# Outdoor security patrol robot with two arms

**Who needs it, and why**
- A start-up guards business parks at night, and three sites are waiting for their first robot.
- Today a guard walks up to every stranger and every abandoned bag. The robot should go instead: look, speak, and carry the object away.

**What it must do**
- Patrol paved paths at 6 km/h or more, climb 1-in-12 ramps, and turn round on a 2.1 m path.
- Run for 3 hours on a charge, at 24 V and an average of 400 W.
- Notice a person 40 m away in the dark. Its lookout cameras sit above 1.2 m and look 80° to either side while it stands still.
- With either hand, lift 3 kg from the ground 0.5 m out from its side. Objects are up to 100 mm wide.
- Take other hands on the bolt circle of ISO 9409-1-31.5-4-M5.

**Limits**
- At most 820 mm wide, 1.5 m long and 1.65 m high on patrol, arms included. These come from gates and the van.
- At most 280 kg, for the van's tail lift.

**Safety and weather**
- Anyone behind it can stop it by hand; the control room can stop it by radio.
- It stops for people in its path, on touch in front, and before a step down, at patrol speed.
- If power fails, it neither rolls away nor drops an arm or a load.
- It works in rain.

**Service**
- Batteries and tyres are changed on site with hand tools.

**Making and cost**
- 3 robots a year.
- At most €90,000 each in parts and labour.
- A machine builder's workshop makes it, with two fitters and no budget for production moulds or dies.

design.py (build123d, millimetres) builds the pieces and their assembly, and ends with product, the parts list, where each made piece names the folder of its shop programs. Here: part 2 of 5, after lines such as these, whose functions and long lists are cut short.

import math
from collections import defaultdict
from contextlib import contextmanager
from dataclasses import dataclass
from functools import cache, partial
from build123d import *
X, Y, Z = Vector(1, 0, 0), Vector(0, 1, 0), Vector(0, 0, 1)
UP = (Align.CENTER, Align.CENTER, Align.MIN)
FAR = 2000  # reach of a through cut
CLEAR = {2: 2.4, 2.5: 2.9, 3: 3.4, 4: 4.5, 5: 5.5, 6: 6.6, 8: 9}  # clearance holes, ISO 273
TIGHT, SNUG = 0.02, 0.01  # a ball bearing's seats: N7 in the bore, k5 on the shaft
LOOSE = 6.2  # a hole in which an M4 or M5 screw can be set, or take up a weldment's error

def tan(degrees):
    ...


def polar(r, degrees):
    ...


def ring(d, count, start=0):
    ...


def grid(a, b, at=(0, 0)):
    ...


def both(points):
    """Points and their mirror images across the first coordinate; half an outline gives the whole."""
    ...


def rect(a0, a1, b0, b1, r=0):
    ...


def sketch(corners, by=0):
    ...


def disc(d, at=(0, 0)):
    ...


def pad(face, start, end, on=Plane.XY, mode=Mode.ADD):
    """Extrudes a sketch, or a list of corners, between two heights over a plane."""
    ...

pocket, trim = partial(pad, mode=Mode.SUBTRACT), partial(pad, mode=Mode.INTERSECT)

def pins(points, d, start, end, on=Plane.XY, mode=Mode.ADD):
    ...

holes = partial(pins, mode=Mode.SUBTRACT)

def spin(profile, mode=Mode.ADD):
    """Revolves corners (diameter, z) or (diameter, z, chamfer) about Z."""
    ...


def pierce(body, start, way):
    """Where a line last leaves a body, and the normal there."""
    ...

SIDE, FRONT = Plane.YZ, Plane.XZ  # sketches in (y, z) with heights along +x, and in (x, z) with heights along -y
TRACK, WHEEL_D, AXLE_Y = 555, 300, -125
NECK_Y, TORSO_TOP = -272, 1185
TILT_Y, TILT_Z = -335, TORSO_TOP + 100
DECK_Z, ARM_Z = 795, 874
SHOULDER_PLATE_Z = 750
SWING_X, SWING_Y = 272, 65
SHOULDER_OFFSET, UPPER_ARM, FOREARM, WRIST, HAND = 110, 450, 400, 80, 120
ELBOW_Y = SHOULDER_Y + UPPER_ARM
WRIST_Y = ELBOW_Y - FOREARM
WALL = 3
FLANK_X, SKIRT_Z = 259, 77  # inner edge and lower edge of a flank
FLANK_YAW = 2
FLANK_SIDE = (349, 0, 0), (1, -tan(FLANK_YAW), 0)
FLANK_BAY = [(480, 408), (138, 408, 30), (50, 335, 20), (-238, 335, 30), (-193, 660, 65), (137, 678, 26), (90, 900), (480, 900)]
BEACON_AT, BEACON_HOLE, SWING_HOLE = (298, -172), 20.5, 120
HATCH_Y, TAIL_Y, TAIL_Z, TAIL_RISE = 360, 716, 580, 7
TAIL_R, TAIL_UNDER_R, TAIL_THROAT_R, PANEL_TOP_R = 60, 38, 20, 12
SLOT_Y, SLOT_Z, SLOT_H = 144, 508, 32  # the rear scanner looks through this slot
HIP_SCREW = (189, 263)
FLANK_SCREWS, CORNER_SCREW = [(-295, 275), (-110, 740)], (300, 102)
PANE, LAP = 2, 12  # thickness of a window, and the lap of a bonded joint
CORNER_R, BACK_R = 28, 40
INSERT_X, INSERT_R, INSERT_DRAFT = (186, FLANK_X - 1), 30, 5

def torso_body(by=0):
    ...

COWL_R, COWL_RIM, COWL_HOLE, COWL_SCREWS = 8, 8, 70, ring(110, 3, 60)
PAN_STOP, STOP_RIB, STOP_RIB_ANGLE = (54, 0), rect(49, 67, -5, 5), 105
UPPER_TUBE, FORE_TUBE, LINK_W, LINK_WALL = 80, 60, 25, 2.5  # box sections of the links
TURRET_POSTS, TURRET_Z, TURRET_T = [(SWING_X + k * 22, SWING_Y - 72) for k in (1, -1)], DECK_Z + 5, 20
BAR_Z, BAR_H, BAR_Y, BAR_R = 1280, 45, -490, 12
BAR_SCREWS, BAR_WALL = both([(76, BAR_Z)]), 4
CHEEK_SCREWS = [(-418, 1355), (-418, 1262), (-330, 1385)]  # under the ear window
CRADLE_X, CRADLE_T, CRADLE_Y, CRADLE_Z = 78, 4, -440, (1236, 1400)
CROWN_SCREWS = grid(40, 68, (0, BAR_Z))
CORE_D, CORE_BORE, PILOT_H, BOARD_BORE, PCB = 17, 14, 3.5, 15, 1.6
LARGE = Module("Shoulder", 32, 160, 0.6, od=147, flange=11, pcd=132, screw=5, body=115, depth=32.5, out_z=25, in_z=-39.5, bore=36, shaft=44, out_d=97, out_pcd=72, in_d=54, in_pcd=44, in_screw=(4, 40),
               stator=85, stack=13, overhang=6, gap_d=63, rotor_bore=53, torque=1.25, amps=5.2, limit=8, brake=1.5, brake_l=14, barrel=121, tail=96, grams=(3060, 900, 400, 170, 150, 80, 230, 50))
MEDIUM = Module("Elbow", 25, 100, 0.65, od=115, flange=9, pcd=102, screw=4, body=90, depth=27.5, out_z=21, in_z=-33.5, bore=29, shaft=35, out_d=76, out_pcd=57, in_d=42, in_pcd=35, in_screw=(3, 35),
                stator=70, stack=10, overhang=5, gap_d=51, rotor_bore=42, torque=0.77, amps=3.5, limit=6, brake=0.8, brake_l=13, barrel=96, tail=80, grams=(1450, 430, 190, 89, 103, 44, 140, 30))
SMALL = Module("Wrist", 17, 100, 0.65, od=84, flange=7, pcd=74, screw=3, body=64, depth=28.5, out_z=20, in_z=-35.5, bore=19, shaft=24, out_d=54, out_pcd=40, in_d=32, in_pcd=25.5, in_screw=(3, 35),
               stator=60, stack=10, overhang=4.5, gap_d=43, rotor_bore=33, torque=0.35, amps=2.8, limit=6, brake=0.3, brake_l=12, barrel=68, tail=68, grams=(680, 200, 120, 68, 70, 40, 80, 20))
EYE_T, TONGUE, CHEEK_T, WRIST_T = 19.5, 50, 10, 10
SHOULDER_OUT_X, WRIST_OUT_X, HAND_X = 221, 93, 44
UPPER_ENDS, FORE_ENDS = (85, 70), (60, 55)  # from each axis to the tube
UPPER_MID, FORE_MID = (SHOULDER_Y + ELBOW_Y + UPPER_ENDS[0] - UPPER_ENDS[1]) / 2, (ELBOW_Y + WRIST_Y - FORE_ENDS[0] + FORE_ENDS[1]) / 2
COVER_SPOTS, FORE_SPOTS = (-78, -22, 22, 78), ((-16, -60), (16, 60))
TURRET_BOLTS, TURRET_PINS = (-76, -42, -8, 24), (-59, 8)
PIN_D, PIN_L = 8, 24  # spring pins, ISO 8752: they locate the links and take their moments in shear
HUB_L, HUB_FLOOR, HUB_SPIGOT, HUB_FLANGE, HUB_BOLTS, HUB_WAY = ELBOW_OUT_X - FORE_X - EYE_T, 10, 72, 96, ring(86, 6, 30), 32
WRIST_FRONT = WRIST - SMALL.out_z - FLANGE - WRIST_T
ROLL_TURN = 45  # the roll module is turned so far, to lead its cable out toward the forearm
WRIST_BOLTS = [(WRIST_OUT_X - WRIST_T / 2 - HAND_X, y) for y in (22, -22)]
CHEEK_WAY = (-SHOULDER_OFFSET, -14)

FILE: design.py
def make_turret_cheek():
    foot = TURRET_Z - ARM_Z
    with BuildPart() as cheek:
        pad([(-SHOULDER_OFFSET - 88, foot, 3), (-40, foot, 40), (48, -42, 44), (48, 56, 46), (-SHOULDER_OFFSET - 30, 14, 40), (-SHOULDER_OFFSET - 88, foot + 24, 6)], 0, CHEEK_T)
        lead_in(LARGE.pilot, 0, CHEEK_T)
        lead_in(30, 0, CHEEK_T, CHEEK_WAY)
        holes(LARGE.out_screws, CLEAR[LARGE.screw], 0, CHEEK_T)
        holes([(y - SHOULDER_OFFSET, foot + TURRET_T / 2) for y in TURRET_BOLTS], CLEAR[6], 0, CHEEK_T)
        holes([(y - SHOULDER_OFFSET, foot + TURRET_T / 2) for y in TURRET_PINS], PIN_D, 0, CHEEK_T)
    return cheek.part


def tongue_screws(tube, start):
    return grid(26, tube - 32, (start + TONGUE / 2, 0))


def tongue_pins(tube, start):
    return [(start + TONGUE / 2, s * (tube / 2 - 11)) for s in (1, -1)]


def make_eye(outside, bore, screws, d, tube, start):
    """A ring with a tongue that goes into a link's tube."""
    half = tube / 2 - LINK_WALL - 0.25
    with BuildPart() as eye:
        pad(disc(outside), 0, EYE_T)
        pad([(0, -half), (start + TONGUE, -half, 4), (start + TONGUE, half, 4), (0, half)], 0, EYE_T)
        fillet([e for e in eye.edges().filter_by(Axis.Z) if 0 < e.center().X < outside / 2 and abs(abs(e.center().Y) - half) < 0.01], 10)
        lead_in(bore, 0, EYE_T)
        holes(screws, d, 0, EYE_T)
        holes(tongue_screws(tube, start), 6, 0, EYE_T)
        holes(tongue_pins(tube, start), PIN_D, 0, EYE_T)
    return eye.part


def make_shoulder_eye():
    return make_eye(LARGE.od, LARGE.barrel, LARGE.link_screws, LARGE.screw, UPPER_TUBE, UPPER_ENDS[0])


def make_elbow_eye():
    return make_eye(MEDIUM.od, MEDIUM.barrel, MEDIUM.link_screws, MEDIUM.screw, UPPER_TUBE, UPPER_ENDS[1])


def make_forearm_root():
    return make_eye(HUB_FLANGE, HUB_SPIGOT, HUB_BOLTS, CLEAR[5], FORE_TUBE, FORE_ENDS[0])


def make_wrist_eye():
    return make_eye(SMALL.od, SMALL.barrel, SMALL.link_screws, SMALL.screw, FORE_TUBE, FORE_ENDS[1])


def make_link_tube(height, length, nuts, on, reach):
    with BuildPart() as tube:
        box_section(LINK_W, height, LINK_WALL, -length / 2, length / 2)
        holes([(y, s * x) for x, y in tongue_screws(height, -length / 2) for s in (1, -1)], CLEAR[6], 0, LINK_W, SIDE)
        holes([(y, s * x) for x, y in tongue_pins(height, -length / 2) for s in (1, -1)], PIN_D, -LINK_W, LINK_W, SIDE)
        holes(nuts, RIVET_HOLE, *reach, on)
    return tube.part


def make_upper_arm_tube():
    return make_link_tube(UPPER_TUBE, UPPER_ARM - sum(UPPER_ENDS), [(0, z) for z in COVER_SPOTS], FRONT, (-UPPER_TUBE, 0))


def make_forearm_tube():
    return make_link_tube(FORE_TUBE, FOREARM - sum(FORE_ENDS), FORE_SPOTS, SIDE, (0, LINK_W))


def make_elbow_hub():
    with BuildPart() as hub:
        spin([(MEDIUM.pilot, 0, 0.5), (MEDIUM.out_d, 0, 0.5), (MEDIUM.out_d, HUB_L - 12), (HUB_FLANGE, HUB_L - 12, 0.5), (HUB_FLANGE, HUB_L, 0.5), (HUB_SPIGOT - 0.05, HUB_L), (HUB_SPIGOT - 0.05, HUB_L + 4, 0.5), (68, HUB_L + 4), (68, HUB_FLOOR), (MEDIUM.pilot, HUB_FLOOR, 0.5)])
        holes(MEDIUM.out_screws, CLEAR[MEDIUM.screw], 0, HUB_FLOOR)
        holes(HUB_BOLTS, 5, HUB_L - 12, HUB_L)
        holes([(0, HUB_WAY)], BUSH_HOLE, 20, FAR, SIDE)
    return hub.part


def make_hub_plug():
    with BuildPart() as plug:
        spin([(0, 0), (HUB_SPIGOT - 4, 0), (HUB_SPIGOT - 4, -10), (HUB_SPIGOT + 1.6, -10, 1.2), (HUB_SPIGOT + 1.6, 0), (HUB_SPIGOT + 4, 0), (HUB_SPIGOT + 4, 2.5, 1), (0, 2.5)])
    return plug.part


FAIRING_H = 66


def make_forearm_cover():
    """Stands on the tube's outer wall, with x toward the elbow."""
    wrist, elbow = WRIST_Y - FORE_MID, ELBOW_Y - FORE_MID
    with BuildPart() as cover:
        for by, mode in ((0, Mode.ADD), (2, Mode.SUBTRACT)):
            ends = [(wrist - by, FORE_TUBE / 2 - by), (elbow + by, FORE_TUBE / 2 + 5 - by)]
            loft([SIDE.offset(x) * sketch(both([(half, -by), (half, FAIRING_H - by, 16 - by)])) for x, half in ends], ruled=True, mode=mode)
        holes([(wrist, 0)], SMALL.tail + 7, -5, FAR)
        holes([(elbow, 0)], MEDIUM.out_d + 3, -5, FAR)
        holes([(elbow, 0)], HUB_FLANGE + 3, -5, 10)
        posts = [(z, -y) for y, z in FORE_SPOTS]
        pins(posts, 13, 0, FAIRING_H - 1)
        holes(posts, 9, 4, FAR)
        holes(posts, CLEAR[4], 0, FAR)
        holes(posts, RIVET_HEAD + 1, 0, RIVET_RIM)
    return cover.part


def make_wrist_plate():
    with BuildPart() as plate:
        pad([(-28, -30, 26), (WRIST_FRONT, -30), (WRIST_FRONT, 30), (-28, 30, 26)], 0, WRIST_T)
        holes([(0, 0)], SMALL.pilot, 0, WRIST_T)
        pocket(rect(-40, 0, -5.5, 5.5), 0, WRIST_T)  # cable way
        holes(SMALL.out_screws, CLEAR[3], 0, WRIST_T)
        holes(SMALL.out_screws, 6.2, WRIST_T - 5, WRIST_T)
        holes([(y, WRIST_T / 2) for _, y in WRIST_BOLTS], 4, WRIST_FRONT - 14, WRIST_FRONT, SIDE)
    return plate.part


def make_wrist_ring():
    r = SMALL.od / 2
    with BuildPart() as collar:
        pad([(-r, -r, r), (20, -r, 20), (WRIST_OUT_X - HAND_X + 2, -28, 5), (WRIST_OUT_X - HAND_X + 2, 28, 5), (20, r, 20), (-r, r, r)], 0, WRIST_T)
        lead_in(SMALL.barrel, 0, WRIST_T)
        holes(SMALL.link_screws, 3, 0, WRIST_T, Plane.XY.rotated((0, 0, ROLL_TURN)))
        holes(WRIST_BOLTS, CLEAR[4], 0, WRIST_T)
        holes(WRIST_BOLTS, 7.5, WRIST_T - 4.5, WRIST_T)
    return collar.part


# ---------------------------------------------------------------- gripper
# Heights run along the hand from the roll joint's output; the jaws travel along x.
TOOL_T, TOOL_BOLTS, TOOL_BORE = 17, ring(31.5, 4, 45), 20  # bolt circle and bore of ISO 9409-1-31.5-4-M5, without its dowel and rim
TOOL_SCREWS = ring(SMALL.out_pcd, 4)
LID_T, PALM, PALM_Z, PALM_FLOOR, LID_SCREWS = 5, (136, 64), 66, 4, grid(126, 36)
WORM_SCREWS, RAIL_Y, RAIL_SCREWS, STROKE = grid(33, 15, (-7.5, 0)), 21, (-60, -20, 20, 60), 60
JAW_Z, JAW_T, JAW_X, GRIP_PAD = PALM_Z + 10, 8, (-68, 6.2), 6
CARRIAGE_SCREWS, RACK_SCREWS, FINGER_SCREWS = grid(16, 15, (-STROKE / 2, RAIL_Y)), [(-58, 15.5), (-12, 15.5)], [(y, JAW_Z + JAW_T / 2) for y in (16, 26)]
PINION_TEETH, RACK_Z, RACK_W, FINGER_T = 20, JAW_Z + JAW_T, 8, 8  # module 1


def make_tool_flange():
    with BuildPart() as flange:
        spin([(SMALL.pilot, 0, 0.3), (SMALL.out_d, 0, 0.3), (SMALL.out_d, TOOL_T, 0.3), (TOOL_BORE, TOOL_T, 0.3), (TOOL_BORE, PILOT_H + 0.3), (SMALL.pilot, PILOT_H + 0.3)])
        holes(TOOL_SCREWS, CLEAR[3], 0, TOOL_T)
        holes(TOOL_SCREWS, 5.8, 11, TOOL_T)
        holes(TOOL_BOLTS, 5, TOOL_T - 9.5, TOOL_T)
    return flange.part


PALM_EDGE = rect(-PALM[0] / 2, PALM[0] / 2, -PALM[1] / 2, PALM[1] / 2, 6)


def make_gripper_lid():
    return make_plate(PALM_EDGE, LID_T, [(TOOL_BOLTS, CLEAR[5]), (LID_SCREWS, CLEAR[4]), ([(0, 0)], BUSH_HOLE)])


def make_gripper_body():
    low = TOOL_T + LID_T
    with BuildPart() as body:
        pad(PALM_EDGE, low, PALM_Z)
        pocket(rect(10 - PALM[0] / 2, PALM[0] / 2 - 10, 4 - PALM[1] / 2, PALM[1] / 2 - 4, 14), low, PALM_Z - PALM_FLOOR)
        holes(LID_SCREWS, 4, low, low + 11)
        holes([(x, s * RAIL_Y) for x in RAIL_SCREWS for s in (1, -1)], 3, PALM_Z - 8, PALM_Z)
        holes(WORM_SCREWS, CLEAR[3], low, PALM_Z)
        holes([(0, 0)], 10, low, PALM_Z)
    return body.part


WORM_PORT = "Micro-Fit 2x2", Plane((15, 0, PALM_Z - 14), x_dir=Y, z_dir=X)


def make_worm_servo():
    face = PALM_Z - PALM_FLOOR
    with BuildPart() as servo:
        pad(rect(-31, 15, -16, 16, 3), face - 24, face)
        pins([(0, face - 14)], 26, -55, -31, SIDE)
        holes([(0, 0)], 6.1, face - 20, face)
        holes(WORM_SCREWS, 3, face - 6, face)
        socket(*WORM_PORT)
    return servo.part


def make_worm_shaft():
    with BuildPart() as shaft:
        pins([(0, 0)], 6, PALM_Z - PALM_FLOOR - 19.9, RACK_Z + RACK_W)
        pocket(rect(2.5, 5, -5, 5), PALM_Z + 4, FAR)
    return shaft.part


def make_pinion():
    pitch_r = PINION_TEETH / 2
    base_r = pitch_r * math.cos(math.radians(20))
    involute = lambda r: math.degrees(math.tan(math.acos(min(base_r / r, 1))) - math.acos(min(base_r / r, 1)))
    flank = [(r, 86 / PINION_TEETH + involute(pitch_r) - involute(r)) for r in (pitch_r - 1.25, base_r, pitch_r - 0.3, pitch_r, pitch_r + 0.5, pitch_r + 1)]
    tooth = [(r, -a) for r, a in flank] + flank[::-1]
    with BuildPart() as pinion:
        pad([polar(r, a + 360 * k / PINION_TEETH) for k in range(PINION_TEETH) for r, a in tooth], RACK_Z + 1, RACK_Z + RACK_W)
        pins([(0, 0)], 15, RACK_Z - 10, RACK_Z + 1)
        holes([(0, 0)], 6.03, 0, FAR)
        holes([(0, RACK_Z - 5)], 4, 0, FAR, SIDE)
    return pinion.part


def make_rack():
    line, half = PINION_TEETH / 2, math.pi / 4 - 0.04
    tooth = [(-half - 1.25 * tan(20), line + 1.25), (tan(20) - half, line - 1), (half - tan(20), line - 1), (half + 1.25 * tan(20), line + 1.25)]
    teeth = [((k + 0.5) * math.pi + x, y) for k in range(-21, 2) for x, y in tooth]
    return make_plate([(JAW_X[0], line + 1.25), *teeth, (JAW_X[1], line + 1.25), (JAW_X[1], line + 9), (JAW_X[0], line + 9)], RACK_W, [(RACK_SCREWS, CLEAR[3])])


def make_jaw_rail():
    spots = [(x, RAIL_Y) for x in range(RAIL_SCREWS[0], RAIL_SCREWS[-1] + 1, 20)]
    with BuildPart() as rail:
        pad(rect(-66, 66, RAIL_Y - 4.5, RAIL_Y + 4.5), 0, 6.5)
        holes(spots, 3.5, 0, 7)
        holes(spots, 6, 3, 7)
    return rail.part


def make_jaw_carriage():
    with BuildPart() as carriage:
        pad(rect(-STROKE / 2 - 20, 20 - STROKE / 2, RAIL_Y - 10, RAIL_Y + 10), 2, 10)
        pocket(rect(-FAR, FAR, RAIL_Y - 4.55, RAIL_Y + 4.55), 0, 6.55)
        holes(CARRIAGE_SCREWS, 3, 7, 10)
    return carriage.part


def make_jaw():
    with BuildPart() as jaw:
        pad(rect(*JAW_X, RAIL_Y - 12, RAIL_Y + 12), JAW_Z, RACK_Z)
        holes(CARRIAGE_SCREWS, CLEAR[3], JAW_Z, RACK_Z)
        holes(CARRIAGE_SCREWS, 5.8, JAW_Z + 3.5, RACK_Z)
        holes(RACK_SCREWS, 3, JAW_Z, RACK_Z)
        holes(FINGER_SCREWS, 4, JAW_X[1] - 12, JAW_X[1], SIDE)
    return jaw.part


def make_finger():
    outline = [(RAIL_Y - 9.5, JAW_Z - 1, 2), (RAIL_Y + 11, JAW_Z - 1, 2), (RAIL_Y + 11, 100, 12), (13, 122, 12), (13, HAND + 25, 6), (-13, HAND + 25, 6), (-13, 99, 5), (RAIL_Y - 9.5, 99, 5)]
    return make_plate(outline, FINGER_T, [(FINGER_SCREWS, CLEAR[4])])


def make_grip_pad():
    return make_plate(rect(-12, 12, HAND - 20, HAND + 24, 5), GRIP_PAD)


# ---------------------------------------------------------------- neck
BELT_PITCH, BELT_TEETH, BELT_W, PULLEY_TEETH = 5, 60, 15, (48, 16)  # HTD 5M, good for a pull of 270 N
PULLEY_HUB, PULLEY_RIM, PULLEY_FACE = 8, 1.5, 17
BELT_MID = PULLEY_HUB + PULLEY_RIM + PULLEY_FACE / 2
SET_Z, DIMPLE_D, DIMPLE = PULLEY_HUB / 2 - BELT_MID, 4.1, 3  # a large pulley's set screw enters a hole in its shaft
PULLEY_R = [n * BELT_PITCH / (2 * math.pi) for n in PULLEY_TEETH]


def belt_centres():
    (big, small), span = PULLEY_R, 60
    for _ in range(20):
        lean = math.asin((big - small) / span)
        span = (BELT_TEETH * BELT_PITCH - math.pi * (big + small) - 2 * lean * (big - small)) / (2 * math.cos(lean))
    return span


BELT_SPAN = belt_centres()
SERVO_D, SERVO_L, SERVO_SHAFT, SERVO_PCD, SERVO_HOLE = 38, 100, 36, 30, 18
SERVO_SCREWS, SERVO_PORT = ring(SERVO_PCD, 4, 45), ("JST XH 4", Plane((0, 0, -SERVO_L), x_dir=X, z_dir=-Z))
NECK_BOX, NECK_SCREWS, SPINDLE_Z, SPINDLE_SCREWS = (-32, 6), ring(58, 4, 45), -38, ring(48, 4, 45)
PAN_Z, PAN_PLATE_T, PAN_BELT = TORSO_TOP + 10, 8, 22.5
COLLAR_D, COLLAR_Z, COLLAR_SCREWS = 152, (-5, 45), ring(126, 3, 90)
STANDPIPE = 16  # the spindle stands above the collar's drains, so that no rain runs down its bore
YOKE_X, YOKE_T, YOKE_BOLTS, TILT_BELT_ANGLE = 32, 10, (-16, 16), 35
YOKE_SEAT = 32 - TIGHT
TILT_SERVO = polar(BELT_SPAN, TILT_BELT_ANGLE)
SHAFT_SCREWS = both([(5, 0)])
CRADLE_PATH = both([(CRADLE_T / 2 - CRADLE_X, CRADLE_Y - TILT_Y - 20), (CRADLE_T / 2 - CRADLE_X, -CRADLE_T / 2, 2 * CRADLE_T)])
LAMP_BOARD = (164, 40)


def make_neck_servo():
    with BuildPart() as servo:
        spin([(0, -SERVO_L), (SERVO_D - 2, -SERVO_L, 1), (SERVO_D - 2, -40), (SERVO_D, -40), (SERVO_D, 0, 0.5), (16, 0), (16, 2), (8.1, 2), (8.1, -15), (0, -15)])
        holes(SERVO_SCREWS, 4, -10, 0)
        socket(*SERVO_PORT)
    return servo.part


def make_neck_servo_shaft():
    with BuildPart() as shaft:
        pins([(0, 0)], 8, -14.9, SERVO_SHAFT)
        pocket(rect(3, 5, -5, 5), 9, FAR)
    return shaft.part


def make_pulley(teeth, bore):
    """Drawn about the middle of its belt."""
    r, low = teeth * BELT_PITCH / (2 * math.pi) - 0.6, -PULLEY_FACE / 2
    groove = [(r, -1.7), (r - 2.2, -1), (r - 2.2, 1), (r, 1.7)]
    with BuildPart() as pulley:
        pad([polar(at, 360 * k / teeth + math.degrees(along / r)) for k in range(teeth) for at, along in groove], low, -low)
        for z in (low - PULLEY_RIM, -low):
            pins([(0, 0)], round(2 * r + 4), z, z + PULLEY_RIM)
        pins([(0, 0)], bore + 10, -BELT_MID, low - PULLEY_RIM)
        holes([(0, 0)], bore + 0.03, -FAR, FAR)
        holes([(0, SET_Z)], 4, 0, FAR, SIDE)
    return pulley.part


def make_belt():
    """The belt's back and cords; its teeth lie in the pulleys' grooves."""
    lean = math.degrees(math.asin((PULLEY_R[0] - PULLEY_R[1]) / BELT_SPAN))
    with BuildPart() as belt:
        for out, mode in ((1.17, Mode.ADD), (-0.57, Mode.SUBTRACT)):
            big = [Vector(*polar(PULLEY_R[0] + out, a)) for a in (90 - lean, 180, 270 + lean)]
            small = [Vector(*polar(PULLEY_R[1] + out, a)) + X * BELT_SPAN for a in (lean - 90, 0, 90 - lean)]
            loop = Wire([Edge.make_three_point_arc(*big), Edge.make_line(big[2], small[0]), Edge.make_three_point_arc(*small), Edge.make_line(small[2], big[0])])
            pad(Face(loop), -BELT_W / 2, BELT_W / 2, mode=mode)
    return belt.part


def make_neck_plate():
    servo = [(BELT_SPAN + x, y) for x, y in SERVO_SCREWS]
    drilled = [([(0, 0)], 46.5), (NECK_SCREWS + COWL_SCREWS, 4), ([(BELT_SPAN, 0)], SERVO_HOLE), (servo, LOOSE)]
    return make_plate(rect(-MAST_X - HALF - 5, MAST_X + HALF + 5, FRONT_Y - HALF + 6 - NECK_Y, MAST_REAR_Y + HALF + 5 - NECK_Y, 12), NECK_T, drilled)


def make_neck_housing():
    (low, top), seat = NECK_BOX, 37 - TIGHT
    with BuildPart() as housing:
        spin([(seat, low, 0.5), (46, low, 0.5), (46, 0), (70, 0, 0.5), (70, top, 0.5), (seat, top, 0.5), (seat, top - 7), (33, top - 7), (33, low + 7), (seat, low + 7)])
        holes(NECK_SCREWS, CLEAR[4], 0, top)
    return housing.part


def make_neck_spacer():
    """Backs the upper inner ring while the spindle is pressed in, so that the balls take no load."""
    return make_sleeve(25.2, 28.8, NECK_BOX[0] + 7, NECK_BOX[1] - 7, 0.3)


def dimple(mouth):
    """A drilled hole on whose cone a set screw's point seats."""
    r, full = DIMPLE_D / 2, 0.3 - DIMPLE
    profile = FRONT * sketch([(0, 1), (0, full - 0.6 * r), (r, full), (r, 1)])
    revolve(mouth * profile, Axis(mouth.origin, mouth.z_dir), mode=Mode.SUBTRACT)


def make_neck_spindle():
    (low, top), seat, d = NECK_BOX, PAN_Z - NECK_Z, 25 + SNUG
    with BuildPart() as spindle:
        spin([(18, SPINDLE_Z), (d, SPINDLE_Z, 0.5), (d, low - 1.3), (23.9, low - 1.3), (23.9, low), (d, low), (d, top), (28, top), (28, seat - 8), (62, seat - 8, 0.5), (62, seat, 0.5), (27.95, seat), (27.95, seat + STANDPIPE, 0.5), (18, seat + STANDPIPE)])
        holes(SPINDLE_SCREWS, 5, seat - 8, seat)
        dimple(Plane((0, 14, PAN_BELT - SET_Z), z_dir=Y))
    return spindle.part


def make_circlip():
    with BuildPart() as clip:
        pad(disc(30.5, (0.8, 0)), 0, 1.2)
        holes([(0, 0)], 23.9, 0, 1.2)
        pocket(rect(-20, 0, -1.5, 1.5), 0, 1.2)
    return clip.part


YOKE_FEET = both([(YOKE_X + YOKE_T / 2, y) for y in YOKE_BOLTS])


def make_pan_plate():
    with BuildPart() as plate:
        add(make_plate(disc(COLLAR_D - 12), PAN_PLATE_T, [(SPINDLE_SCREWS + YOKE_FEET, CLEAR[5]), (COLLAR_SCREWS, 4), ([PAN_STOP], 5)]))
        lead_in(28, 0, PAN_PLATE_T)
    return plate.part


def make_neck_collar():
    (low, top), seat = COLLAR_Z, PAN_PLATE_T
    with BuildPart() as collar:
        spin([(COLLAR_D - 6, low), (COLLAR_D, low, 1), (COLLAR_D, top, 1), (COLLAR_D - 6, top), (COLLAR_D - 6, seat + 3), (118, seat + 3), (118, seat), (COLLAR_D - 6, seat)])
        holes(COLLAR_SCREWS, CLEAR[4], seat, seat + 3)
        for angle in (70, 110):
            holes([(0, 0)], 3.5, COLLAR_D / 2 - 4, COLLAR_D, Plane((0, 0, seat + 5), z_dir=polar(1, angle)))
    return collar.part


def make_yoke(with_servo):
    """Drawn in (y, z) about the tilt axis; the bearing goes in from the inner face."""
    y, foot = NECK_Y - TILT_Y, PAN_Z + PAN_PLATE_T - TILT_Z
    top = [(TILT_SERVO[0] + 26, TILT_SERVO[1] + 36, 24), (-26, 15, 24)] if with_servo else [(y + 26, foot + 25, 20), (12, 26, 22), (-26, 18, 20)]
    with BuildPart() as yoke:
        pad([(y - 26, foot), (y + 26, foot), *top, (-22, -20, 18), (y - 26, -38, 20)], 0, YOKE_T)
        holes([(0, 0)], 27, 0, YOKE_T)
        holes([(0, 0)], YOKE_SEAT, *((0, 7) if with_servo else (YOKE_T - 7, YOKE_T)))
        holes([(y + k, YOKE_T / 2) for k in YOKE_BOLTS], 5, -foot - 16, -foot, FRONT)
        if with_servo:
            holes([TILT_SERVO], SERVO_HOLE, 0, YOKE_T)
            holes([(TILT_SERVO[0] + a, TILT_SERVO[1] + b) for a, b in ring(SERVO_PCD, 4, 45 + TILT_BELT_ANGLE)], LOOSE, 0, YOKE_T)
    return yoke.part


def make_tilt_shaft():
    half, d = CRADLE_X - CRADLE_T, 20 + SNUG
    with BuildPart() as shaft:
        spin([(0, -half), (d, -half, 0.5), (d, -YOKE_X), (23, -YOKE_X), (23, YOKE_X), (d, YOKE_X), (d, half, 0.5), (0, half)])
        holes(SHAFT_SCREWS, 4, -half, 13 - half)
        holes(SHAFT_SCREWS, 4, half - 13, half)
        dimple(Plane((10, 0, YOKE_X + NECK_T + PAN_BELT + SET_Z), z_dir=X))
    return shaft.part


def make_cradle():
    """Drawn with x upward from its middle, y across the head and z forward from the web's front."""
    middle = sum(CRADLE_Z) / 2
    web, side = lambda points: [(z - middle, x) for x, z in points], lambda points: [(z - middle, CRADLE_Y - y) for y, z in points]
    with BuildPart() as cradle:
        fold(CRADLE_PATH, CRADLE_Z[1] - middle, CRADLE_T)
        holes(web(CROWN_SCREWS), CLEAR[4], -CRADLE_T, 0)
        holes(web([p for at in HEAD_CAMERA.places for p in HEAD_CAMERA.ears(at)]), 4, -CRADLE_T, 0)
        holes(web([*HEAD_CAMERA.places, (0, BAR_Z)]), 24, -CRADLE_T, 0)
        holes(side([(TILT_Y + a, TILT_Z) for a, _ in SHAFT_SCREWS]), CLEAR[4], -FAR, FAR, FRONT)
        holes(side(CHEEK_SCREWS), 4, -FAR, FAR, FRONT)
    return cradle.part


def make_lamp_board():
    return make_plate(rect(-LAMP_BOARD[0] / 2, LAMP_BOARD[0] / 2, -LAMP_BOARD[1] / 2, LAMP_BOARD[1] / 2), PCB, [([(x, 0) for x, _ in BAR_SCREWS], 3.2)])


def make_aerial():
    with BuildPart() as aerial:
        spin([(0, -20), (6, -20), (6, 0), (16, 0), (14, 22, 3), (0, 22)])
    return aerial.part


def make_cable_clip(bore):
    """Adhesive base on z = 0; the bundle runs along x."""
    with BuildPart() as clip:
        pad(rect(-7, 7, -7, 7, 2), 0, 1.5)
        pad(rect(-bore / 2 - 1.2, bore / 2 + 1.2, 0.5, bore + 3.7, 1), -3, 3, SIDE)
        holes([(0, 2.5 + bore / 2)], bore, -3, 3, SIDE)
    return clip.part

# ---------------------------------------------------------------- standard parts
CAP_HEAD = {2: 3.8, 2.5: 4.5, 3: 5.5, 4: 7, 5: 8.5, 6: 10, 8: 13}
SPANNER = {2.5: 5, 3: 5.5, 4: 7, 5: 8, 6: 10, 8: 13, 20: 26, 22: 28}

WASHER = {4: (4.3, 12, 1.6, "heavy washer DIN 7349 M4"), 6: (6.4, 12, 1.6, "ISO7089 M6")}
RIVET_HOLE, RIVET_HEAD, RIVET_RIM, RIVET_THREAD = 6.1, 6.9, 0.5, (-4.2, -8.7)  # blind rivet nut M4
CLINCH_HOLE, BUSH_HOLE = 6.4, 13


def hexagon(across):
    return ring(across / math.cos(math.pi / 6), 6)


def make_cap_screw(d, length):
    with BuildPart() as screw:
        spin([(0, -length), (d, -length, 0.12 * d), (d, 0), (CAP_HEAD[d], 0), (CAP_HEAD[d], d, 0.1 * d), (0, d)])
        pocket(hexagon(0.8 * d), 0.45 * d, d)
    return screw.part


def make_button_screw(d, length):
    with BuildPart() as screw:
        spin([(0, -length), (d, -length, 0.12 * d), (d, 0), (1.9 * d, 0), (1.9 * d, 0.08 * d), (1.7 * d, 0.22 * d), (0.8 * d, 0.55 * d), (0, 0.55 * d)])
        pocket(hexagon(0.6 * d), 0.2 * d, d)
    return screw.part


def make_set_screw(d, length):
    with BuildPart() as screw:
        spin([(0, -length), (d, -length, 0.12 * d), (d, 0), (0, 0)])
        pocket(hexagon(d / 2), -d / 2, 0)
    return screw.part


def make_nut(d, height):
    with BuildPart() as nut:
        pad(hexagon(SPANNER[d]), 0, height)
        holes([(0, 0)], d, 0, height)
    return nut.part


def make_sleeve(bore, outside, start, end, edge=0):
    with BuildPart() as sleeve:
        spin([(d, z, edge)[: 3 if edge else 2] for d, z in ((bore, start), (outside, start), (outside, end), (bore, end))])
    return sleeve.part


def make_spring_pin(d, length):
    with BuildPart() as pin:
        spin([(0.62 * d, 0), (d, 0, 0.1 * d), (d, length, 0.1 * d), (0.62 * d, length)])
        pocket(rect(0, d, -0.04 * d, 0.04 * d), 0, length)
    return pin.part


def make_o_ring(bore, cord):
    with BuildPart() as seal:
        Torus((bore + cord) / 2, cord / 2)
    return seal.part


def make_standoff(d, length, stud, deep):
    with BuildPart() as standoff:
        pad(hexagon(SPANNER[d]), 0, length)
        pins([(0, 0)], d, -stud, 0)
        holes([(0, 0)], d, length - deep, length)
    return standoff.part


def make_rivet_nut():
    neck, end = RIVET_THREAD
    with BuildPart() as nut:
        spin([(4, end), (RIVET_HOLE, end, 0.4), (RIVET_HOLE, 0), (RIVET_HEAD, 0), (RIVET_HEAD, RIVET_RIM), (4.7, RIVET_RIM), (4.7, neck), (4, neck)])
        spin([(RIVET_HOLE, neck), (8.2, neck, 0.4), (8.2, -LINK_WALL), (RIVET_HOLE, -LINK_WALL)])  # the collar that setting folds behind the wall
    return nut.part


def make_clinch_nut():
    with BuildPart() as nut:
        spin([(5, -0.9), (CLINCH_HOLE, -0.9), (CLINCH_HOLE, 0), (8.7, 0), (8.7, 2), (5, 2)])
    return nut.part


def make_snap_bush():
    bore = BUSH_HOLE - 2.2
    with BuildPart() as bush:
        spin([(bore, -7), (BUSH_HOLE - 0.6, -7), (BUSH_HOLE + 0.7, -5.1), (BUSH_HOLE - 0.1, -5.1), (BUSH_HOLE - 0.1, 0), (BUSH_HOLE + 2, 0), (BUSH_HOLE + 2, 1.2), (bore, 1.2, 0.6)])
        pocket(rect(-1, 1, -BUSH_HOLE, BUSH_HOLE), -7, -0.5)
    return bush.part


def make_plate(outline, thickness, drilled=(), windows=()):
    """A flat piece on z = 0, with holes as (points, diameter)."""
    with BuildPart() as plate:
        pad(outline, 0, thickness)
        for points, d in drilled:
            holes(points, d, 0, thickness)
        for window in windows:
            pocket(window, 0, thickness)
    return plate.part


def fold(path, half_width, thickness):
    """Sheet whose middle runs through corners (y, z, radius), with its bends along x."""
    points, faces = [Vector(*c[:2]) for c in path], []
    ways = [(b - a).normalized() for a, b in zip(points, points[1:])]
    for out in (thickness / 2, -thickness / 2):
        side = []
        for p, corner, come, go in zip(points, path, ways[:1] + ways, ways + ways[-1:]):
            q = p + Z.cross(come + go) * (out / (1 + come.dot(go)))
            side.append((q.X, q.Y, corner[2] - out * math.copysign(1, come.cross(go).Z) if len(corner) > 2 else 0))
        faces.append(side)
    pad(faces[0] + faces[1][::-1], -half_width, half_width, SIDE)


def box_section(width, height, wall, start, end):
    pad(rect(-width / 2, width / 2, -height / 2, height / 2, wall), start, end)
    pocket(rect(wall - width / 2, width / 2 - wall, wall - height / 2, height / 2 - wall), start, end)


# ---------------------------------------------------------------- frame
TUBE, TUBE_WALL = 40, 5
HALF = TUBE / 2
RAIL_X, BASE_Z, TOP_Z = 165, 220, SHOULDER_PLATE_Z + HALF  # tube centres
SHEET, PAN_T, SHELF_T, PLATE_T, SHOULDER_T = 2, 3, 4, 10, 15
FRONT_Y, MID_Y, REAR_Y, END_Y = -325, 0, HATCH_Y - SHEET - HALF, TAIL_Y - SHEET - HALF
FLOOR_Z = BASE_Z + HALF + PAN_T
MAST_X, MAST_REAR_Y, NECK_Z, NECK_T = 90, -215, 1082, 8
PIVOT_Y, PIVOT_D, SPOOL_Y = 240, 25, -205  # pivot and guide of the wheel drives' swing arms, in the base rails
DECK_SCREWS, HATCH_SCREWS, SKIRT_SCREWS, TAIL_SCREW_X = (-90, 160, 410, 660), (425, 548), (265, 385), 100
FRONT_SCREWS, MAST_PIN = (545, 725), 960
CASTOR_X, CASTOR_Y, CASTOR_Z, CASTOR_HOLES = 130, (-345, 312), BASE_Z - HALF - PLATE_T, grid(80, 60)
SHOULDER_BOLTS = ring(120, 8, 22.5)  # shoulder mount: 8 x M6 on a 120 circle


def make_frame_tube(start, end, drilled=(), d=5):
    """Box section along z, with holes in its +y wall: M5 threads, unless another size is given."""
    with BuildPart() as tube:
        box_section(TUBE, TUBE, TUBE_WALL, start, end)
        if drilled:
            holes([(0, z) for z in drilled], d, -TUBE, 0, FRONT)
    return tube.part


def make_base_rail():
    with BuildPart() as rail:
        box_section(TUBE, TUBE, TUBE_WALL, FRONT_Y - HALF, REAR_Y + HALF)
        holes([(0, PIVOT_Y)], PIVOT_D, -TUBE, TUBE, SIDE)
        holes([(0, PIVOT_Y)], PIN_D, -TUBE, TUBE, FRONT)
        holes([(0, SPOOL_Y)], CLEAR[8], 0, TUBE, SIDE)
        holes([(0, SPOOL_Y)], 14, -TUBE, 0, SIDE)  # for the screw's head
    return rail.part


def make_top_rail():
    return make_frame_tube(FRONT_Y - HALF, END_Y + HALF, DECK_SCREWS)


def make_cross_tube():
    return make_frame_tube(HALF - RAIL_X, RAIL_X - HALF)


def make_front_tube():
    return make_frame_tube(HALF - RAIL_X, RAIL_X - HALF, (-GUIDE_X, GUIDE_X))


def make_tail_tube():
    return make_frame_tube(HALF - RAIL_X, RAIL_X - HALF, (-TAIL_SCREW_X, TAIL_SCREW_X))


def make_front_post():
    return make_frame_tube(BASE_Z + HALF, TOP_Z - HALF, FRONT_SCREWS)


def make_middle_post():
    return make_frame_tube(BASE_Z + HALF, TOP_Z - HALF - SHOULDER_T)


def make_rear_post():
    return make_frame_tube(BASE_Z + HALF, TOP_Z - HALF, HATCH_SCREWS + SKIRT_SCREWS)


def make_mast_post():
    return make_frame_tube(TOP_Z + HALF, NECK_Z - NECK_T, [MAST_PIN], PIN_D)


def make_mast_stay():
    return make_frame_tube(TOP_Z + HALF, NECK_Z - NECK_T)


CASTOR_SCREWS = both([(CASTOR_X + x, y) for x, y in CASTOR_HOLES])

def make_castor_plate():
    sensor = BY_NAME["Floor sensor"]
    ears = [(x, -y - CASTOR_Y[0]) for x, y in sensor.ears(*sensor.places)]
    return make_plate(both([(24, -114, 10), (240, -101, 18), (240, -64, 10), (180, 60, 10)]), PLATE_T, [(CASTOR_SCREWS, 8), (ears, 4)])


def make_rear_castor_plate():
    access = [(x, y - CASTOR_Y[1]) for x, y in RACK_POSTS if y > PIVOT_Y]
    return make_plate(rect(-CASTOR_X - 50, CASTOR_X + 50, -50, 43, 8), PLATE_T, [(CASTOR_SCREWS, 8), (access, 20)])


def make_shoulder_plate():
    bolts = both([(SWING_X + x, y) for x, y in SHOULDER_BOLTS])
    return make_plate(rect(-SWING_X - 69, SWING_X + 69, MID_Y - HALF - 7 - SWING_Y, 72, 64), SHOULDER_T, [(both([(SWING_X, 0)]), MEDIUM.barrel + 2), (bolts, CLEAR[6])], [rect(-100, 100, -25, 25, 20)])


def make_floor_pan():
    posts = [rect(s * RAIL_X - HALF - 6, s * RAIL_X + HALF + 6, y - HALF - 6, y + HALF + 6, 3) for s in (1, -1) for y in (FRONT_Y, MID_Y, HIP_SCREW[0], REAR_Y)]
    return make_plate(rect(-RAIL_X - 8, RAIL_X + 8, FRONT_Y - 12, REAR_Y + 12), PAN_T, [(GUIDE_SCREWS, CLEAR[4]), (LOCK_SCREWS, LOOSE), (KEEPERS, CLINCH_HOLE), (RACK_POSTS, CLEAR[6]), (MOTOR_WAYS, 50)], posts)


OUTRIGGER, OUTRIGGER_L, COVER_PAD = 20, 190, 3
HIP_BAR_L, HIP_HOLE = 202, HIP_SCREW[1] - BASE_Z - TUBE
TAB_T, TAB_W, TAB_END = 6, 30, 12
BOSS_D, BACK_BOSS_X, PEG_R, PEG_HOLE = 24, 80, 7.5, 3.4
INSERT_BOSS, INSERT_MOUNTS = (INSERT_X[1] - WALL - 0.1 - RAIL_X - HALF - TAB_T, 0), ((-297, 480), (-287, 600))
SHORT_TAB, LONG_TAB = 55, 110


TIE_MOUNT_H = 4.5
TIE_MOUNTS = {  # the member it sticks to, place, outward normal, and the way of the bundle
    "battery": ("Middle post-1", (RAIL_X - HALF, MID_Y, 610), -X, Y),
    "torso stops": ("Cross tube-4", (35, MAST_REAR_Y - HALF, TOP_Z), -Y, Z),
    "loudspeaker": ("Middle post-1", (RAIL_X - HALF, MID_Y, 530), -X, -Y),
    "sonar": ("Middle post-1", (RAIL_X - HALF, MID_Y, 560), -X, -Y),
    "stops": ("Rear post-1", (RAIL_X, REAR_Y - HALF, 325), -Y, -Z),
    "bumper": ("Cross tube-1", (0, MID_Y, BASE_Z - HALF), -Z, -Y),
    "front scanner": ("Middle post-2", (HALF - RAIL_X, MID_Y, 610), X, -Y),
    "microwave": ("Cross tube-3", (-20, FRONT_Y + HALF, TOP_Z), Y, Z),
    "camera low": ("Middle post-2", (HALF - RAIL_X, MID_Y, 540), X, -Y),
    "camera high": ("Mast post-2", (-MAST_X, FRONT_Y + HALF, 850), Y, Z),
    "pan": ("Cross tube-4", (60, MAST_REAR_Y - HALF, TOP_Z), -Y, Z),
    "head": ("Shoulder plate-1", (0, 0, SHOULDER_PLATE_Z - SHOULDER_T), -Z, -Y),
    "left rail": ("Top rail-1", (RAIL_X, 170, TOP_Z - HALF), -Z, X),
    "right rail": ("Top rail-2", (-RAIL_X, 170, TOP_Z - HALF), -Z, -X),
    "left post": ("Middle post-1", (RAIL_X + HALF, MID_Y, 660), X, -Y),
    "right post": ("Middle post-2", (-RAIL_X - HALF, MID_Y, 660), -X, -Y),
}


def make_tie_mount():
    """Adhesive base on z = 0; the bundle runs along x, over the bridge."""
    with BuildPart() as mount:
        pad(rect(-9.5, 9.5, -9.5, 9.5, 2), 0, 1.2)
        pad(rect(-5, 5, -2.5, 2.5), 1.2, TIE_MOUNT_H)
        pocket(rect(-3, 3, -5, 5), 1.2, TIE_MOUNT_H - 1.2)
    return mount.part


def cover_seat(side, y):
    """The x of a flank's or panel's inner face."""
    return side[0][0] + y * tan(FLANK_YAW) - WALL


def make_outrigger():
    with BuildPart() as bar:
        pad(rect(-OUTRIGGER / 2, OUTRIGGER / 2, -OUTRIGGER / 2, OUTRIGGER / 2), -OUTRIGGER_L, 0)
        holes([(0, 0)], 5, -14, 0)
    return bar.part


def make_hip_bar():
    """Stands on edge on the base rail, with x upward."""
    with BuildPart() as bar:
        pad(rect(-HALF, HALF, -OUTRIGGER / 2, OUTRIGGER / 2), -HIP_BAR_L, 0)
        holes([(HIP_HOLE, 0)], 5, -14, 0)
    return bar.part


def make_corner_strut():
    """Leads a knock on the corner bumper into the base rail; drawn in (x, z)."""
    (y, z), root = CORNER_SCREW, RAIL_X + HALF
    tip = cover_seat(FLANK_SIDE, y) - COVER_PAD
    with BuildPart() as strut:
        pad([(root, BASE_Z - 15), (root + 15, BASE_Z - 15, 10), (tip - 30, z - 18, 10), (tip, z - 18), (tip, z + 14), (root + 35, BASE_Z + 15, 10), (root, BASE_Z + 15)], 0, OUTRIGGER)
        holes([(z, OUTRIGGER / 2)], 5, tip - 14, tip, SIDE)
    return strut.part


def make_scanner_wing():
    """Drawn for the left side; the right one is the same piece turned over."""
    ears = [p for unit in UNITS if unit.shelf == "wing" for p in unit.ears(unit.places[0])]
    root, back = RAIL_X + HALF, REAR_Y + 6
    outline = [(root, back), (300, back, 5), (325, 300, 10), (325, 135, 5), (290, 135, 5), (215, 280, 20), (root - 30, 280, 5), (root - 30, REAR_Y - HALF), (root, REAR_Y - HALF)]
    return make_plate(outline, TAB_T, [(ears, 4)])


def make_tab(length):
    return make_plate(rect(TAB_END - length, TAB_END, -TAB_W / 2, TAB_W / 2, 3), TAB_T, [([(0, 0)], LOOSE), ([(0, PEG_R), (0, -PEG_R)], PEG_HOLE)])


def make_back_strap():
    return make_plate(rect(-BACK_BOSS_X - TAB_END, BACK_BOSS_X + TAB_END, -TAB_W / 2, TAB_W / 2, 3), TAB_T, [(both([(BACK_BOSS_X, 0)]), LOOSE), (both([(BACK_BOSS_X, -PEG_R)]), PEG_HOLE)])


def make_boss(length, slant, screwed=False):
    """Its foot takes an M5 insert and is clocked by a peg. The cover is then bonded in place onto its slanted end, or screwed to a second insert."""
    tip = Plane((0, 0, length), z_dir=(tan(slant), 0, 1))
    with BuildPart() as boss:
        spin([(6, 0, 0.4), (20, 0), (BOSS_D, length - 8), (BOSS_D, length + 8), (0, length + 8), (0, 13), (6, 13)])
        split(bisect_by=tip, keep=Keep.BOTTOM)
        pins([(PEG_R, 0)], PEG_HOLE - 0.4, -3, 0)
        if screwed:
            holes([(0, 0)], 6, -11, 0, tip)
    return boss.part


# ---------------------------------------------------------------- deck and rear covers
INFILL_X = FLANK_X - 0.5
STOP_AT, STOP_HOLE = both([(205, 700)]), 22.3  # IEC 60947-5-1 panel hole
SKIRT_Y, CASTOR_ARCH = 372, (240, CASTOR_Z - 5)
DECK_FRONT, DECK_SEAL_T = -207, 5.5


def make_deck():
    outline = both([(INFILL_X, TAIL_Y, 3), (INFILL_X, DECK_FRONT, 3), (RAIL_X - HALF, DECK_FRONT, 3), (RAIL_X - HALF, -135, 10)])
    return make_plate(outline, SHEET, [(both([(SWING_X, SWING_Y)]), SWING_HOLE), (both([(RAIL_X, y) for y in DECK_SCREWS]), LOOSE)])


def make_deck_seal():
    """A dam under the torso's back and sides, which press it down by a quarter."""
    half, back = (pierce(torso_body(), (0, NECK_Y, DECK_Z), way)[0].dot(way) for way in (X, Y))
    torso = rect(-round(half), round(half), -FAR, round(back), BACK_R)
    with BuildPart() as seal:
        pad(sketch(torso, -3), 0, DECK_SEAL_T)
        pocket(sketch(torso, 9), 0, DECK_SEAL_T)
        trim(rect(-FAR, FAR, DECK_FRONT + 4, 0), 0, DECK_SEAL_T)
    return seal.part


def make_swing_seal():
    """Closes the ring between the swing joint's reducer and the covers."""
    return make_plate(disc(SWING_HOLE + 4), 10, [([(0, 0)], MEDIUM.body - 1)])


HATCH_PATH = [(TAIL_Y - SHEET / 2, TOP_Z + HALF - 0.5), (TAIL_Y - SHEET / 2, TAIL_Z + 1 + (TAIL_Y - HATCH_Y) * tan(TAIL_RISE), TAIL_UNDER_R - 1),
              (HATCH_Y - SHEET / 2, TAIL_Z + 1, TAIL_THROAT_R + 1), (HATCH_Y - SHEET / 2, 400)]


def make_rear_hatch():
    with BuildPart() as hatch:
        fold(HATCH_PATH, INFILL_X, SHEET)
        holes(both([(TAIL_SCREW_X, TOP_Z), *((RAIL_X, z) for z in HATCH_SCREWS)]), CLEAR[6], -FAR, 0, FRONT)
        holes(STOP_AT, STOP_HOLE, -FAR, 0, FRONT)
        for span in ((-FAR, -RAIL_X - HALF), (HALF - RAIL_X, RAIL_X - HALF), (RAIL_X + HALF, FAR)):
            pocket(rect(*span, SLOT_Z - SLOT_H / 2, SLOT_Z + SLOT_H / 2, 6), -FAR, 0, FRONT)
    return hatch.part


def make_rear_window():
    return make_plate(rect(-INFILL_X, INFILL_X, SLOT_Z - SLOT_H / 2 - LAP, SLOT_Z + SLOT_H / 2 + LAP, 4), PANE)


def make_rear_skirt():
    knobs = [(unit.places[0][0], SHELF_Z[0] + KNOB_Z) for unit in UNITS if unit.extra == "knob"]
    outline = both([(*CASTOR_ARCH, 20), (CASTOR_ARCH[0], 60, 3), (INFILL_X, 60, 3), (INFILL_X, FLANK_BAY[0][1], 3)])
    return make_plate(outline, SHEET, [(both([(RAIL_X, z) for z in SKIRT_SCREWS]), LOOSE), (knobs, 36)])


# ---------------------------------------------------------------- wheel drives
# The body rides on four unsprung swivel castors. Each drive swings on its plate, and a spring presses its tyre down with 550 N, and still with 330 N in a dip of 28.
# Heights run outward along the axle from the plate's inner face; x is upward, and -y rearward on the left drive.
DRIVE_T, GEARBOX, GEARBOX_BOLTS, MOTOR_D, MOTOR_L = 15, 90, grid(72, 72), 80, 190
AXLE_D, AXLE_Z, AXLE_BEARINGS, KEY_Z, KEY_L = 25, (-60, 107), (14, 43), (-32, 88), 32  # keys 8 x 7, DIN 6885
AXLE_BOX_D, AXLE_BOX_Z, AXLE_PILOT, AXLE_BOX_BOLTS, SEAL_SCREWS = 82, 58, 52, ring(68, 4), ring(64, 4, 45)
SEAL_CAP_T, HUB_Z, HUB_D, RIM_BOLTS, RIM_WEB, RIM_D, RIM_W, TYRE_W = 7, (72, 108), 50, ring(84, 6), 6, 152, 52, 75
DRIVE_GAP, DRIVE_SWING = 2.5, (-0.6, 4.5)
DRIVE_X, RAIL_UP = RAIL_X + HALF + DRIVE_GAP, BASE_Z - WHEEL_D / 2
RIM_Z = TRACK / 2 - DRIVE_X
PIVOT_HUB_D, PIVOT_HUB_Z, PIVOT_FLANGE, PIVOT_BOLTS = 40, (-0.9, 55), 8, ring(56, 4, 45)
PIVOT_BUSH = (28, 16.5, 35, 1.5)  # outside, length, flange and its thickness
PIVOT_END = PIVOT_HUB_Z[1] + PIVOT_BUSH[3] + 0.5
SPOOL_D, SPOOL_HEAD, SLIDE_T = 20, 50, 2
SPRING_Y, SPRING_FOOT, SPRING_SEAT = -50, 125, 4
SPRING = {"wire": 5, "outer": 40, "active_coils": 12, "free_length": 140, "fitted_length": 100}


def lead_in(d, start, end, at=(0, 0)):
    """A bore with a chamfer at each mouth."""
    low, high = sorted((start, end))
    corners = [(0, low), (d / 2 + 0.3, low), (d / 2, low + 0.3), (d / 2, high - 0.3), (d / 2 + 0.3, high), (0, high)]
    revolve(Pos(*at) * (FRONT * sketch(corners)), Axis(at, Z), mode=Mode.SUBTRACT)


def make_drive_plate():
    pivot, spool = AXLE_Y - PIVOT_Y, AXLE_Y - SPOOL_Y
    low, high = (RAIL_UP + (spool - pivot) * math.sin(math.radians(angle)) for angle in DRIVE_SWING)
    with BuildPart() as plate:
        pad([(-50, -50, 12), (RAIL_UP - 38, pivot - 38, 30), (RAIL_UP + 38, pivot - 38, 30), (RAIL_UP + 38, pivot + 24, 20), (RAIL_UP + 14, pivot + 40, 10), (RAIL_UP + 14, pivot + 70, 10),
             (SPRING_FOOT, -110, 20), (SPRING_FOOT, spool + 28, 12), (RAIL_UP - 30, spool + 28, 12), (-50, 50, 12)], 0, DRIVE_T)
        pocket(rect(low - SPOOL_D / 2, high + SPOOL_D / 2, spool - 13, spool + 12, 7), 0, DRIVE_T)  # its ends are the stops
        lead_in(AXLE_PILOT, 0, DRIVE_T)
        lead_in(PIVOT_HUB_D, 0, DRIVE_T, (RAIL_UP, pivot))
        holes([(RAIL_UP + x, pivot + y) for x, y in PIVOT_BOLTS], 6, 0, DRIVE_T)
        holes(GEARBOX_BOLTS + AXLE_BOX_BOLTS, CLEAR[6], 0, DRIVE_T)
        holes(AXLE_BOX_BOLTS, 11, 0, 6.5)
        holes([(AXLE_Y - SPRING_Y, DRIVE_T / 2)], 6, SPRING_FOOT - 15, SPRING_FOOT, SIDE)
    return plate.part


def make_pivot_shaft():
    half = DRIVE_X + PIVOT_END
    with BuildPart() as shaft:
        pins([(0, 0)], PIVOT_D, -half, half)  # bright bar, h9
        holes([(0, -RAIL_X), (0, RAIL_X)], PIN_D, -FAR, FAR, SIDE)
        for end in (half, -half):
            holes([(0, 0)], 8, end, end - math.copysign(22, end))
    return shaft.part


def make_pivot_hub():
    (low, top), bore, d = PIVOT_HUB_Z, PIVOT_BUSH[0] - TIGHT, PIVOT_HUB_D - 0.05
    with BuildPart() as hub:
        spin([(bore, low, 0.5), (d, low, 0.5), (d, DRIVE_T), (70, DRIVE_T, 0.5), (70, DRIVE_T + PIVOT_FLANGE, 0.5), (d, DRIVE_T + PIVOT_FLANGE), (d, top, 0.5), (bore, top, 0.5)])
        holes(PIVOT_BOLTS, CLEAR[6], DRIVE_T, DRIVE_T + PIVOT_FLANGE)
    return hub.part


def make_pivot_bush():
    d, length, flange, thick = PIVOT_BUSH
    with BuildPart() as bush:
        spin([(PIVOT_D + 0.08, thick - length), (d, thick - length, 0.5), (d, 0), (flange, 0), (flange, thick), (PIVOT_D + 0.08, thick)])
    return bush.part


def make_guide_spool():
    head = DRIVE_T + SLIDE_T + 0.3
    with BuildPart() as spool:
        spin([(0, -DRIVE_GAP), (SPOOL_D, -DRIVE_GAP, 0.5), (SPOOL_D, head), (SPOOL_HEAD, head, 0.5), (SPOOL_HEAD, head + 5, 0.5), (0, head + 5)])
        holes([(0, 0)], 8, -DRIVE_GAP, head + 5)
        holes(ring(36, 2), 5.5, head, head + 5)  # for a pin spanner
    return spool.part


def make_slide_washer():
    return make_plate(disc(SPOOL_HEAD), SLIDE_T, [([(0, 0)], SPOOL_D + 0.3)])


def make_spring_seat(bore):
    spigot = SPRING["outer"] - 2 * SPRING["wire"] - 1
    with BuildPart() as seat:
        spin([(0, 0), (SPRING["outer"] + 2, 0, 0.5), (SPRING["outer"] + 2, SPRING_SEAT), (spigot, SPRING_SEAT), (spigot, SPRING_SEAT + 10, 2), (0, SPRING_SEAT + 10)])
        holes([(0, 0)], bore, 0, SPRING_SEAT + 10)
    return seat.part


def make_drive_spring():
    return make_sleeve(SPRING["outer"] - 2 * SPRING["wire"], SPRING["outer"], 0, SPRING["fitted_length"])


def make_spring_bracket():
    """A bar on edge along z, welded to the middle post; the spring is under z = 0."""
    with BuildPart() as bar:
        pad(rect(-HALF, HALF, -OUTRIGGER / 2, OUTRIGGER / 2), -22, MID_Y + HALF - 5 - SPRING_Y)
        holes([(0, 0)], CLEAR[6], -HALF, HALF, SIDE)
    return bar.part


def make_axle_housing():
    with BuildPart() as housing:
        spin([(40, DRIVE_T - 4), (AXLE_PILOT - 0.05, DRIVE_T - 4, 0.5), (AXLE_PILOT - 0.05, DRIVE_T), (AXLE_BOX_D, DRIVE_T, 0.5), (AXLE_BOX_D, AXLE_BOX_Z, 0.5), (47 - TIGHT, AXLE_BOX_Z, 0.5), (47 - TIGHT, AXLE_BEARINGS[0]), (40, AXLE_BEARINGS[0])])
        holes(AXLE_BOX_BOLTS, 6, DRIVE_T, DRIVE_T + 16)
        holes(SEAL_SCREWS, 4, AXLE_BOX_Z - 13, AXLE_BOX_Z)
    return housing.part


def make_bearing_spacer():
    """Hands the press's force on from outer ring to outer ring, so that the balls take no load."""
    return make_sleeve(41, 46.9, AXLE_BEARINGS[0] + 12, AXLE_BEARINGS[1], 0.3)


def make_seal_cap():
    low, top = AXLE_BEARINGS[1] + 12.1, AXLE_BOX_Z + SEAL_CAP_T
    with BuildPart() as cap:
        spin([(37, low), (46.9, low, 0.5), (46.9, AXLE_BOX_Z), (76, AXLE_BOX_Z, 0.5), (76, top, 0.5), (40, top, 0.5), (40, AXLE_BOX_Z), (37, AXLE_BOX_Z)])
        holes(SEAL_SCREWS, CLEAR[4], AXLE_BOX_Z, top)
    return cap.part


def key_outline(z, less=0):
    return rect(less - 4, 4 - less, z - KEY_L / 2 + less, z + KEY_L / 2 - less, 4 - less)


def make_axle(grinding=0):
    d, near, far = AXLE_D + (grinding or SNUG), AXLE_BEARINGS[0] + 12, AXLE_BEARINGS[1]
    with BuildPart() as axle:
        spin([(0, AXLE_Z[0] + 3), (3.5, AXLE_Z[0]), (d, AXLE_Z[0], 1 + grinding / 2), (d, near), (30, near), (30, far), (d, far), (d, AXLE_Z[1], 1 + grinding / 2), (0, AXLE_Z[1])])
        if not grinding:
            for z in KEY_Z:
                pocket(key_outline(z), AXLE_D / 2 - 4, AXLE_D, SIDE)
            holes([(0, 0)], 8, AXLE_Z[1] - 22, AXLE_Z[1])
    return axle.part


def make_key():
    return make_plate(key_outline(0, 0.01), 7)


KEYWAY = rect(0, AXLE_D / 2 + 3.3, -4, 4)


def make_hub():
    web = RIM_Z - RIM_WEB
    with BuildPart() as hub:
        spin([(AXLE_D + 0.04, HUB_Z[0], 0.5), (104, HUB_Z[0], 0.5), (104, web, 0.5), (HUB_D - 0.1, web), (HUB_D - 0.1, HUB_Z[1], 1), (AXLE_D + 0.04, HUB_Z[1], 0.5)])
        holes(RIM_BOLTS, 8, HUB_Z[0], web)
        pocket(KEYWAY, *HUB_Z)
    return hub.part


def make_rim_half():
    with BuildPart() as rim:
        spin([(HUB_D, 0, 0.5), (RIM_D, 0, 1), (RIM_D, RIM_W / 2), (RIM_D + 20, RIM_W / 2, 1), (RIM_D + 20, RIM_W / 2 + 4, 1), (RIM_D - 10, RIM_W / 2 + 4, 1), (RIM_D - 10, RIM_WEB), (HUB_D, RIM_WEB, 0.5)])
        holes(RIM_BOLTS, CLEAR[8], 0, RIM_WEB)
    return rim.part


def make_tyre():
    bead, tread = RIM_D / 2 - 2, WHEEL_D / 2  # the bead is stretched onto the rim
    half = [(bead, RIM_W / 2), (bead + 13, RIM_W / 2), (bead + 24, TYRE_W / 2, 20), (tread, TYRE_W / 2, 24)]
    with BuildPart() as tyre:
        revolve(FRONT * sketch(half + [(c[0], -c[1], *c[2:]) for c in reversed(half)]), Axis.Z)
        for z in (-22, -9, 6, 19):
            spin([(WHEEL_D - 10, z), (WHEEL_D + 2, z), (WHEEL_D + 2, z + 3), (WHEEL_D - 10, z + 3)], Mode.SUBTRACT)
    return tyre.part


def make_wheel_gearbox():
    with BuildPart() as gearbox:
        pad(rect(-GEARBOX / 2, GEARBOX / 2, -GEARBOX / 2, GEARBOX / 2, 5), -GEARBOX, 0)
        pins([(0, -GEARBOX / 2)], MOTOR_D - 4, GEARBOX / 2, GEARBOX / 2 + 40, SIDE)
        holes([(0, 0)], 40.2, -GEARBOX, 0)
        holes([(0, 0)], 70.2, -60.1, -29.9)
        holes(GEARBOX_BOLTS, 6, -12, 0)
    return gearbox.part


def make_gearbox_sleeve():
    with BuildPart() as sleeve:
        spin([(AXLE_D + 0.04, -GEARBOX), (40, -GEARBOX), (40, -60), (70, -60), (70, -30), (40, -30), (40, 0), (AXLE_D + 0.04, 0, 0.5)])
        pocket(KEYWAY, -GEARBOX, 0)
    return sleeve.part


MOTOR_PORTS = {"motor": ("MR60", Plane((205, 0, -(GEARBOX + MOTOR_D) / 2), x_dir=Y, z_dir=-Z)), "feedback": ("Micro-Fit 2x4", Plane((185, 0, -(GEARBOX + MOTOR_D) / 2), x_dir=Y, z_dir=-Z))}


def make_wheel_motor():
    start, end, axis = GEARBOX / 2 + 40, GEARBOX / 2 + MOTOR_L, (0, -GEARBOX / 2)
    with BuildPart() as motor:
        pad(rect(-MOTOR_D / 2, MOTOR_D / 2, axis[1] - MOTOR_D / 2, axis[1] + MOTOR_D / 2, 12), start, end - 15, SIDE)
        pins([axis], MOTOR_D - 14, end - 15, end, SIDE)  # brake and encoder
        pins([axis], 8, end, end + 55, SIDE)  # the brake's release lever
        pins([axis], 18, end + 55, end + 75, SIDE)
        for port in MOTOR_PORTS.values():
            socket(*port)
    return motor.part


CASTOR_D, CASTOR_W, CASTOR_TRAIL = 125, 37, 38
CASTOR_AXLE = (CASTOR_TRAIL, CASTOR_D / 2 - CASTOR_Z)


def make_castor_top():
    with BuildPart() as top:
        pad(rect(-50, 50, -42.5, 42.5, 8), -3, 0)
        spin([(0, -3), (64, -3), (64, -11), (16, -11), (16, -17.2), (26, -17.2), (26, -20), (0, -20)])
        holes(CASTOR_HOLES, CLEAR[8], -3, 0)
    return top.part


def make_castor_fork():
    y, z = CASTOR_AXLE
    with BuildPart() as fork:
        pad([(-34, -11.1), (34, -11.1), (y + 16, z - 14, 12), (y - 12, z - 14, 12)], -26, 26, SIDE)
        pocket(rect(-22, 22, -100, 100), -200, -17.1)
        holes([(0, 0)], 16.2, -20, 0)
        pins([CASTOR_AXLE], 12, -29, 29, SIDE)
    return fork.part


def make_castor_wheel():
    half = [(12.2, 21.8), (30, 21.8), (34, 9), (96, 9), (100, CASTOR_W / 2), (CASTOR_D, CASTOR_W / 2, 4)]
    with BuildPart() as wheel:
        spin(half + [(c[0], -c[1], *c[2:]) for c in reversed(half)])
    return wheel.part


# ---------------------------------------------------------------- battery drawer
BATTERY, BATTERY_Y, TERMINALS = (260, 170, 210), (-230, -60), both([(100, 0)])
GUIDE_X, GUIDE_T, TRAY_Y = 100, 10, (-344, 48)
GUIDE_SCREWS = both([(GUIDE_X, -260), (GUIDE_X, -45)])
TRAY_Z = FLOOR_Z + GUIDE_T
LOCK_SCREWS, KEEPERS, KEEPER_H = both([(GUIDE_X, FRONT_Y)]), both([(GUIDE_X, TRAY_Y[1] - 10)]), 4.5
FOAM, FOAM_ROOM, FUSE_STUD, FUSE_H, LUG_T = 6, 4, (0, 30), 15, 2.5
STRAP_SCREWS = both([(15, TRAY_Y[0] + 8), (15, TRAY_Y[1] - 8)])
TRAY_PATH = both([(-BATTERY[0] / 2 - 2.5, 60), (-BATTERY[0] / 2 - 2.5, SHEET / 2, 3)])
STRAP_Y = (BATTERY_Y[0] - BATTERY[1] / 2 - 2.5, BATTERY_Y[1] + BATTERY[1] / 2 + 2.5)
STRAP_PATH = [(TRAY_Y[0], 1), (STRAP_Y[0], 1, 3), (STRAP_Y[0], BATTERY[2] + FOAM_ROOM + 1, 3), (STRAP_Y[1], BATTERY[2] + FOAM_ROOM + 1, 3), (STRAP_Y[1], 1, 3), (TRAY_Y[1], 1)]


def make_battery():
    with BuildPart() as battery:
        Box(*BATTERY, align=UP)
        fillet(battery.edges(), 4)
        pins(TERMINALS, 18, BATTERY[2], BATTERY[2] + 5)
        pins(TERMINALS, 6, BATTERY[2] + 5, BATTERY[2] + 17)
    return battery.part
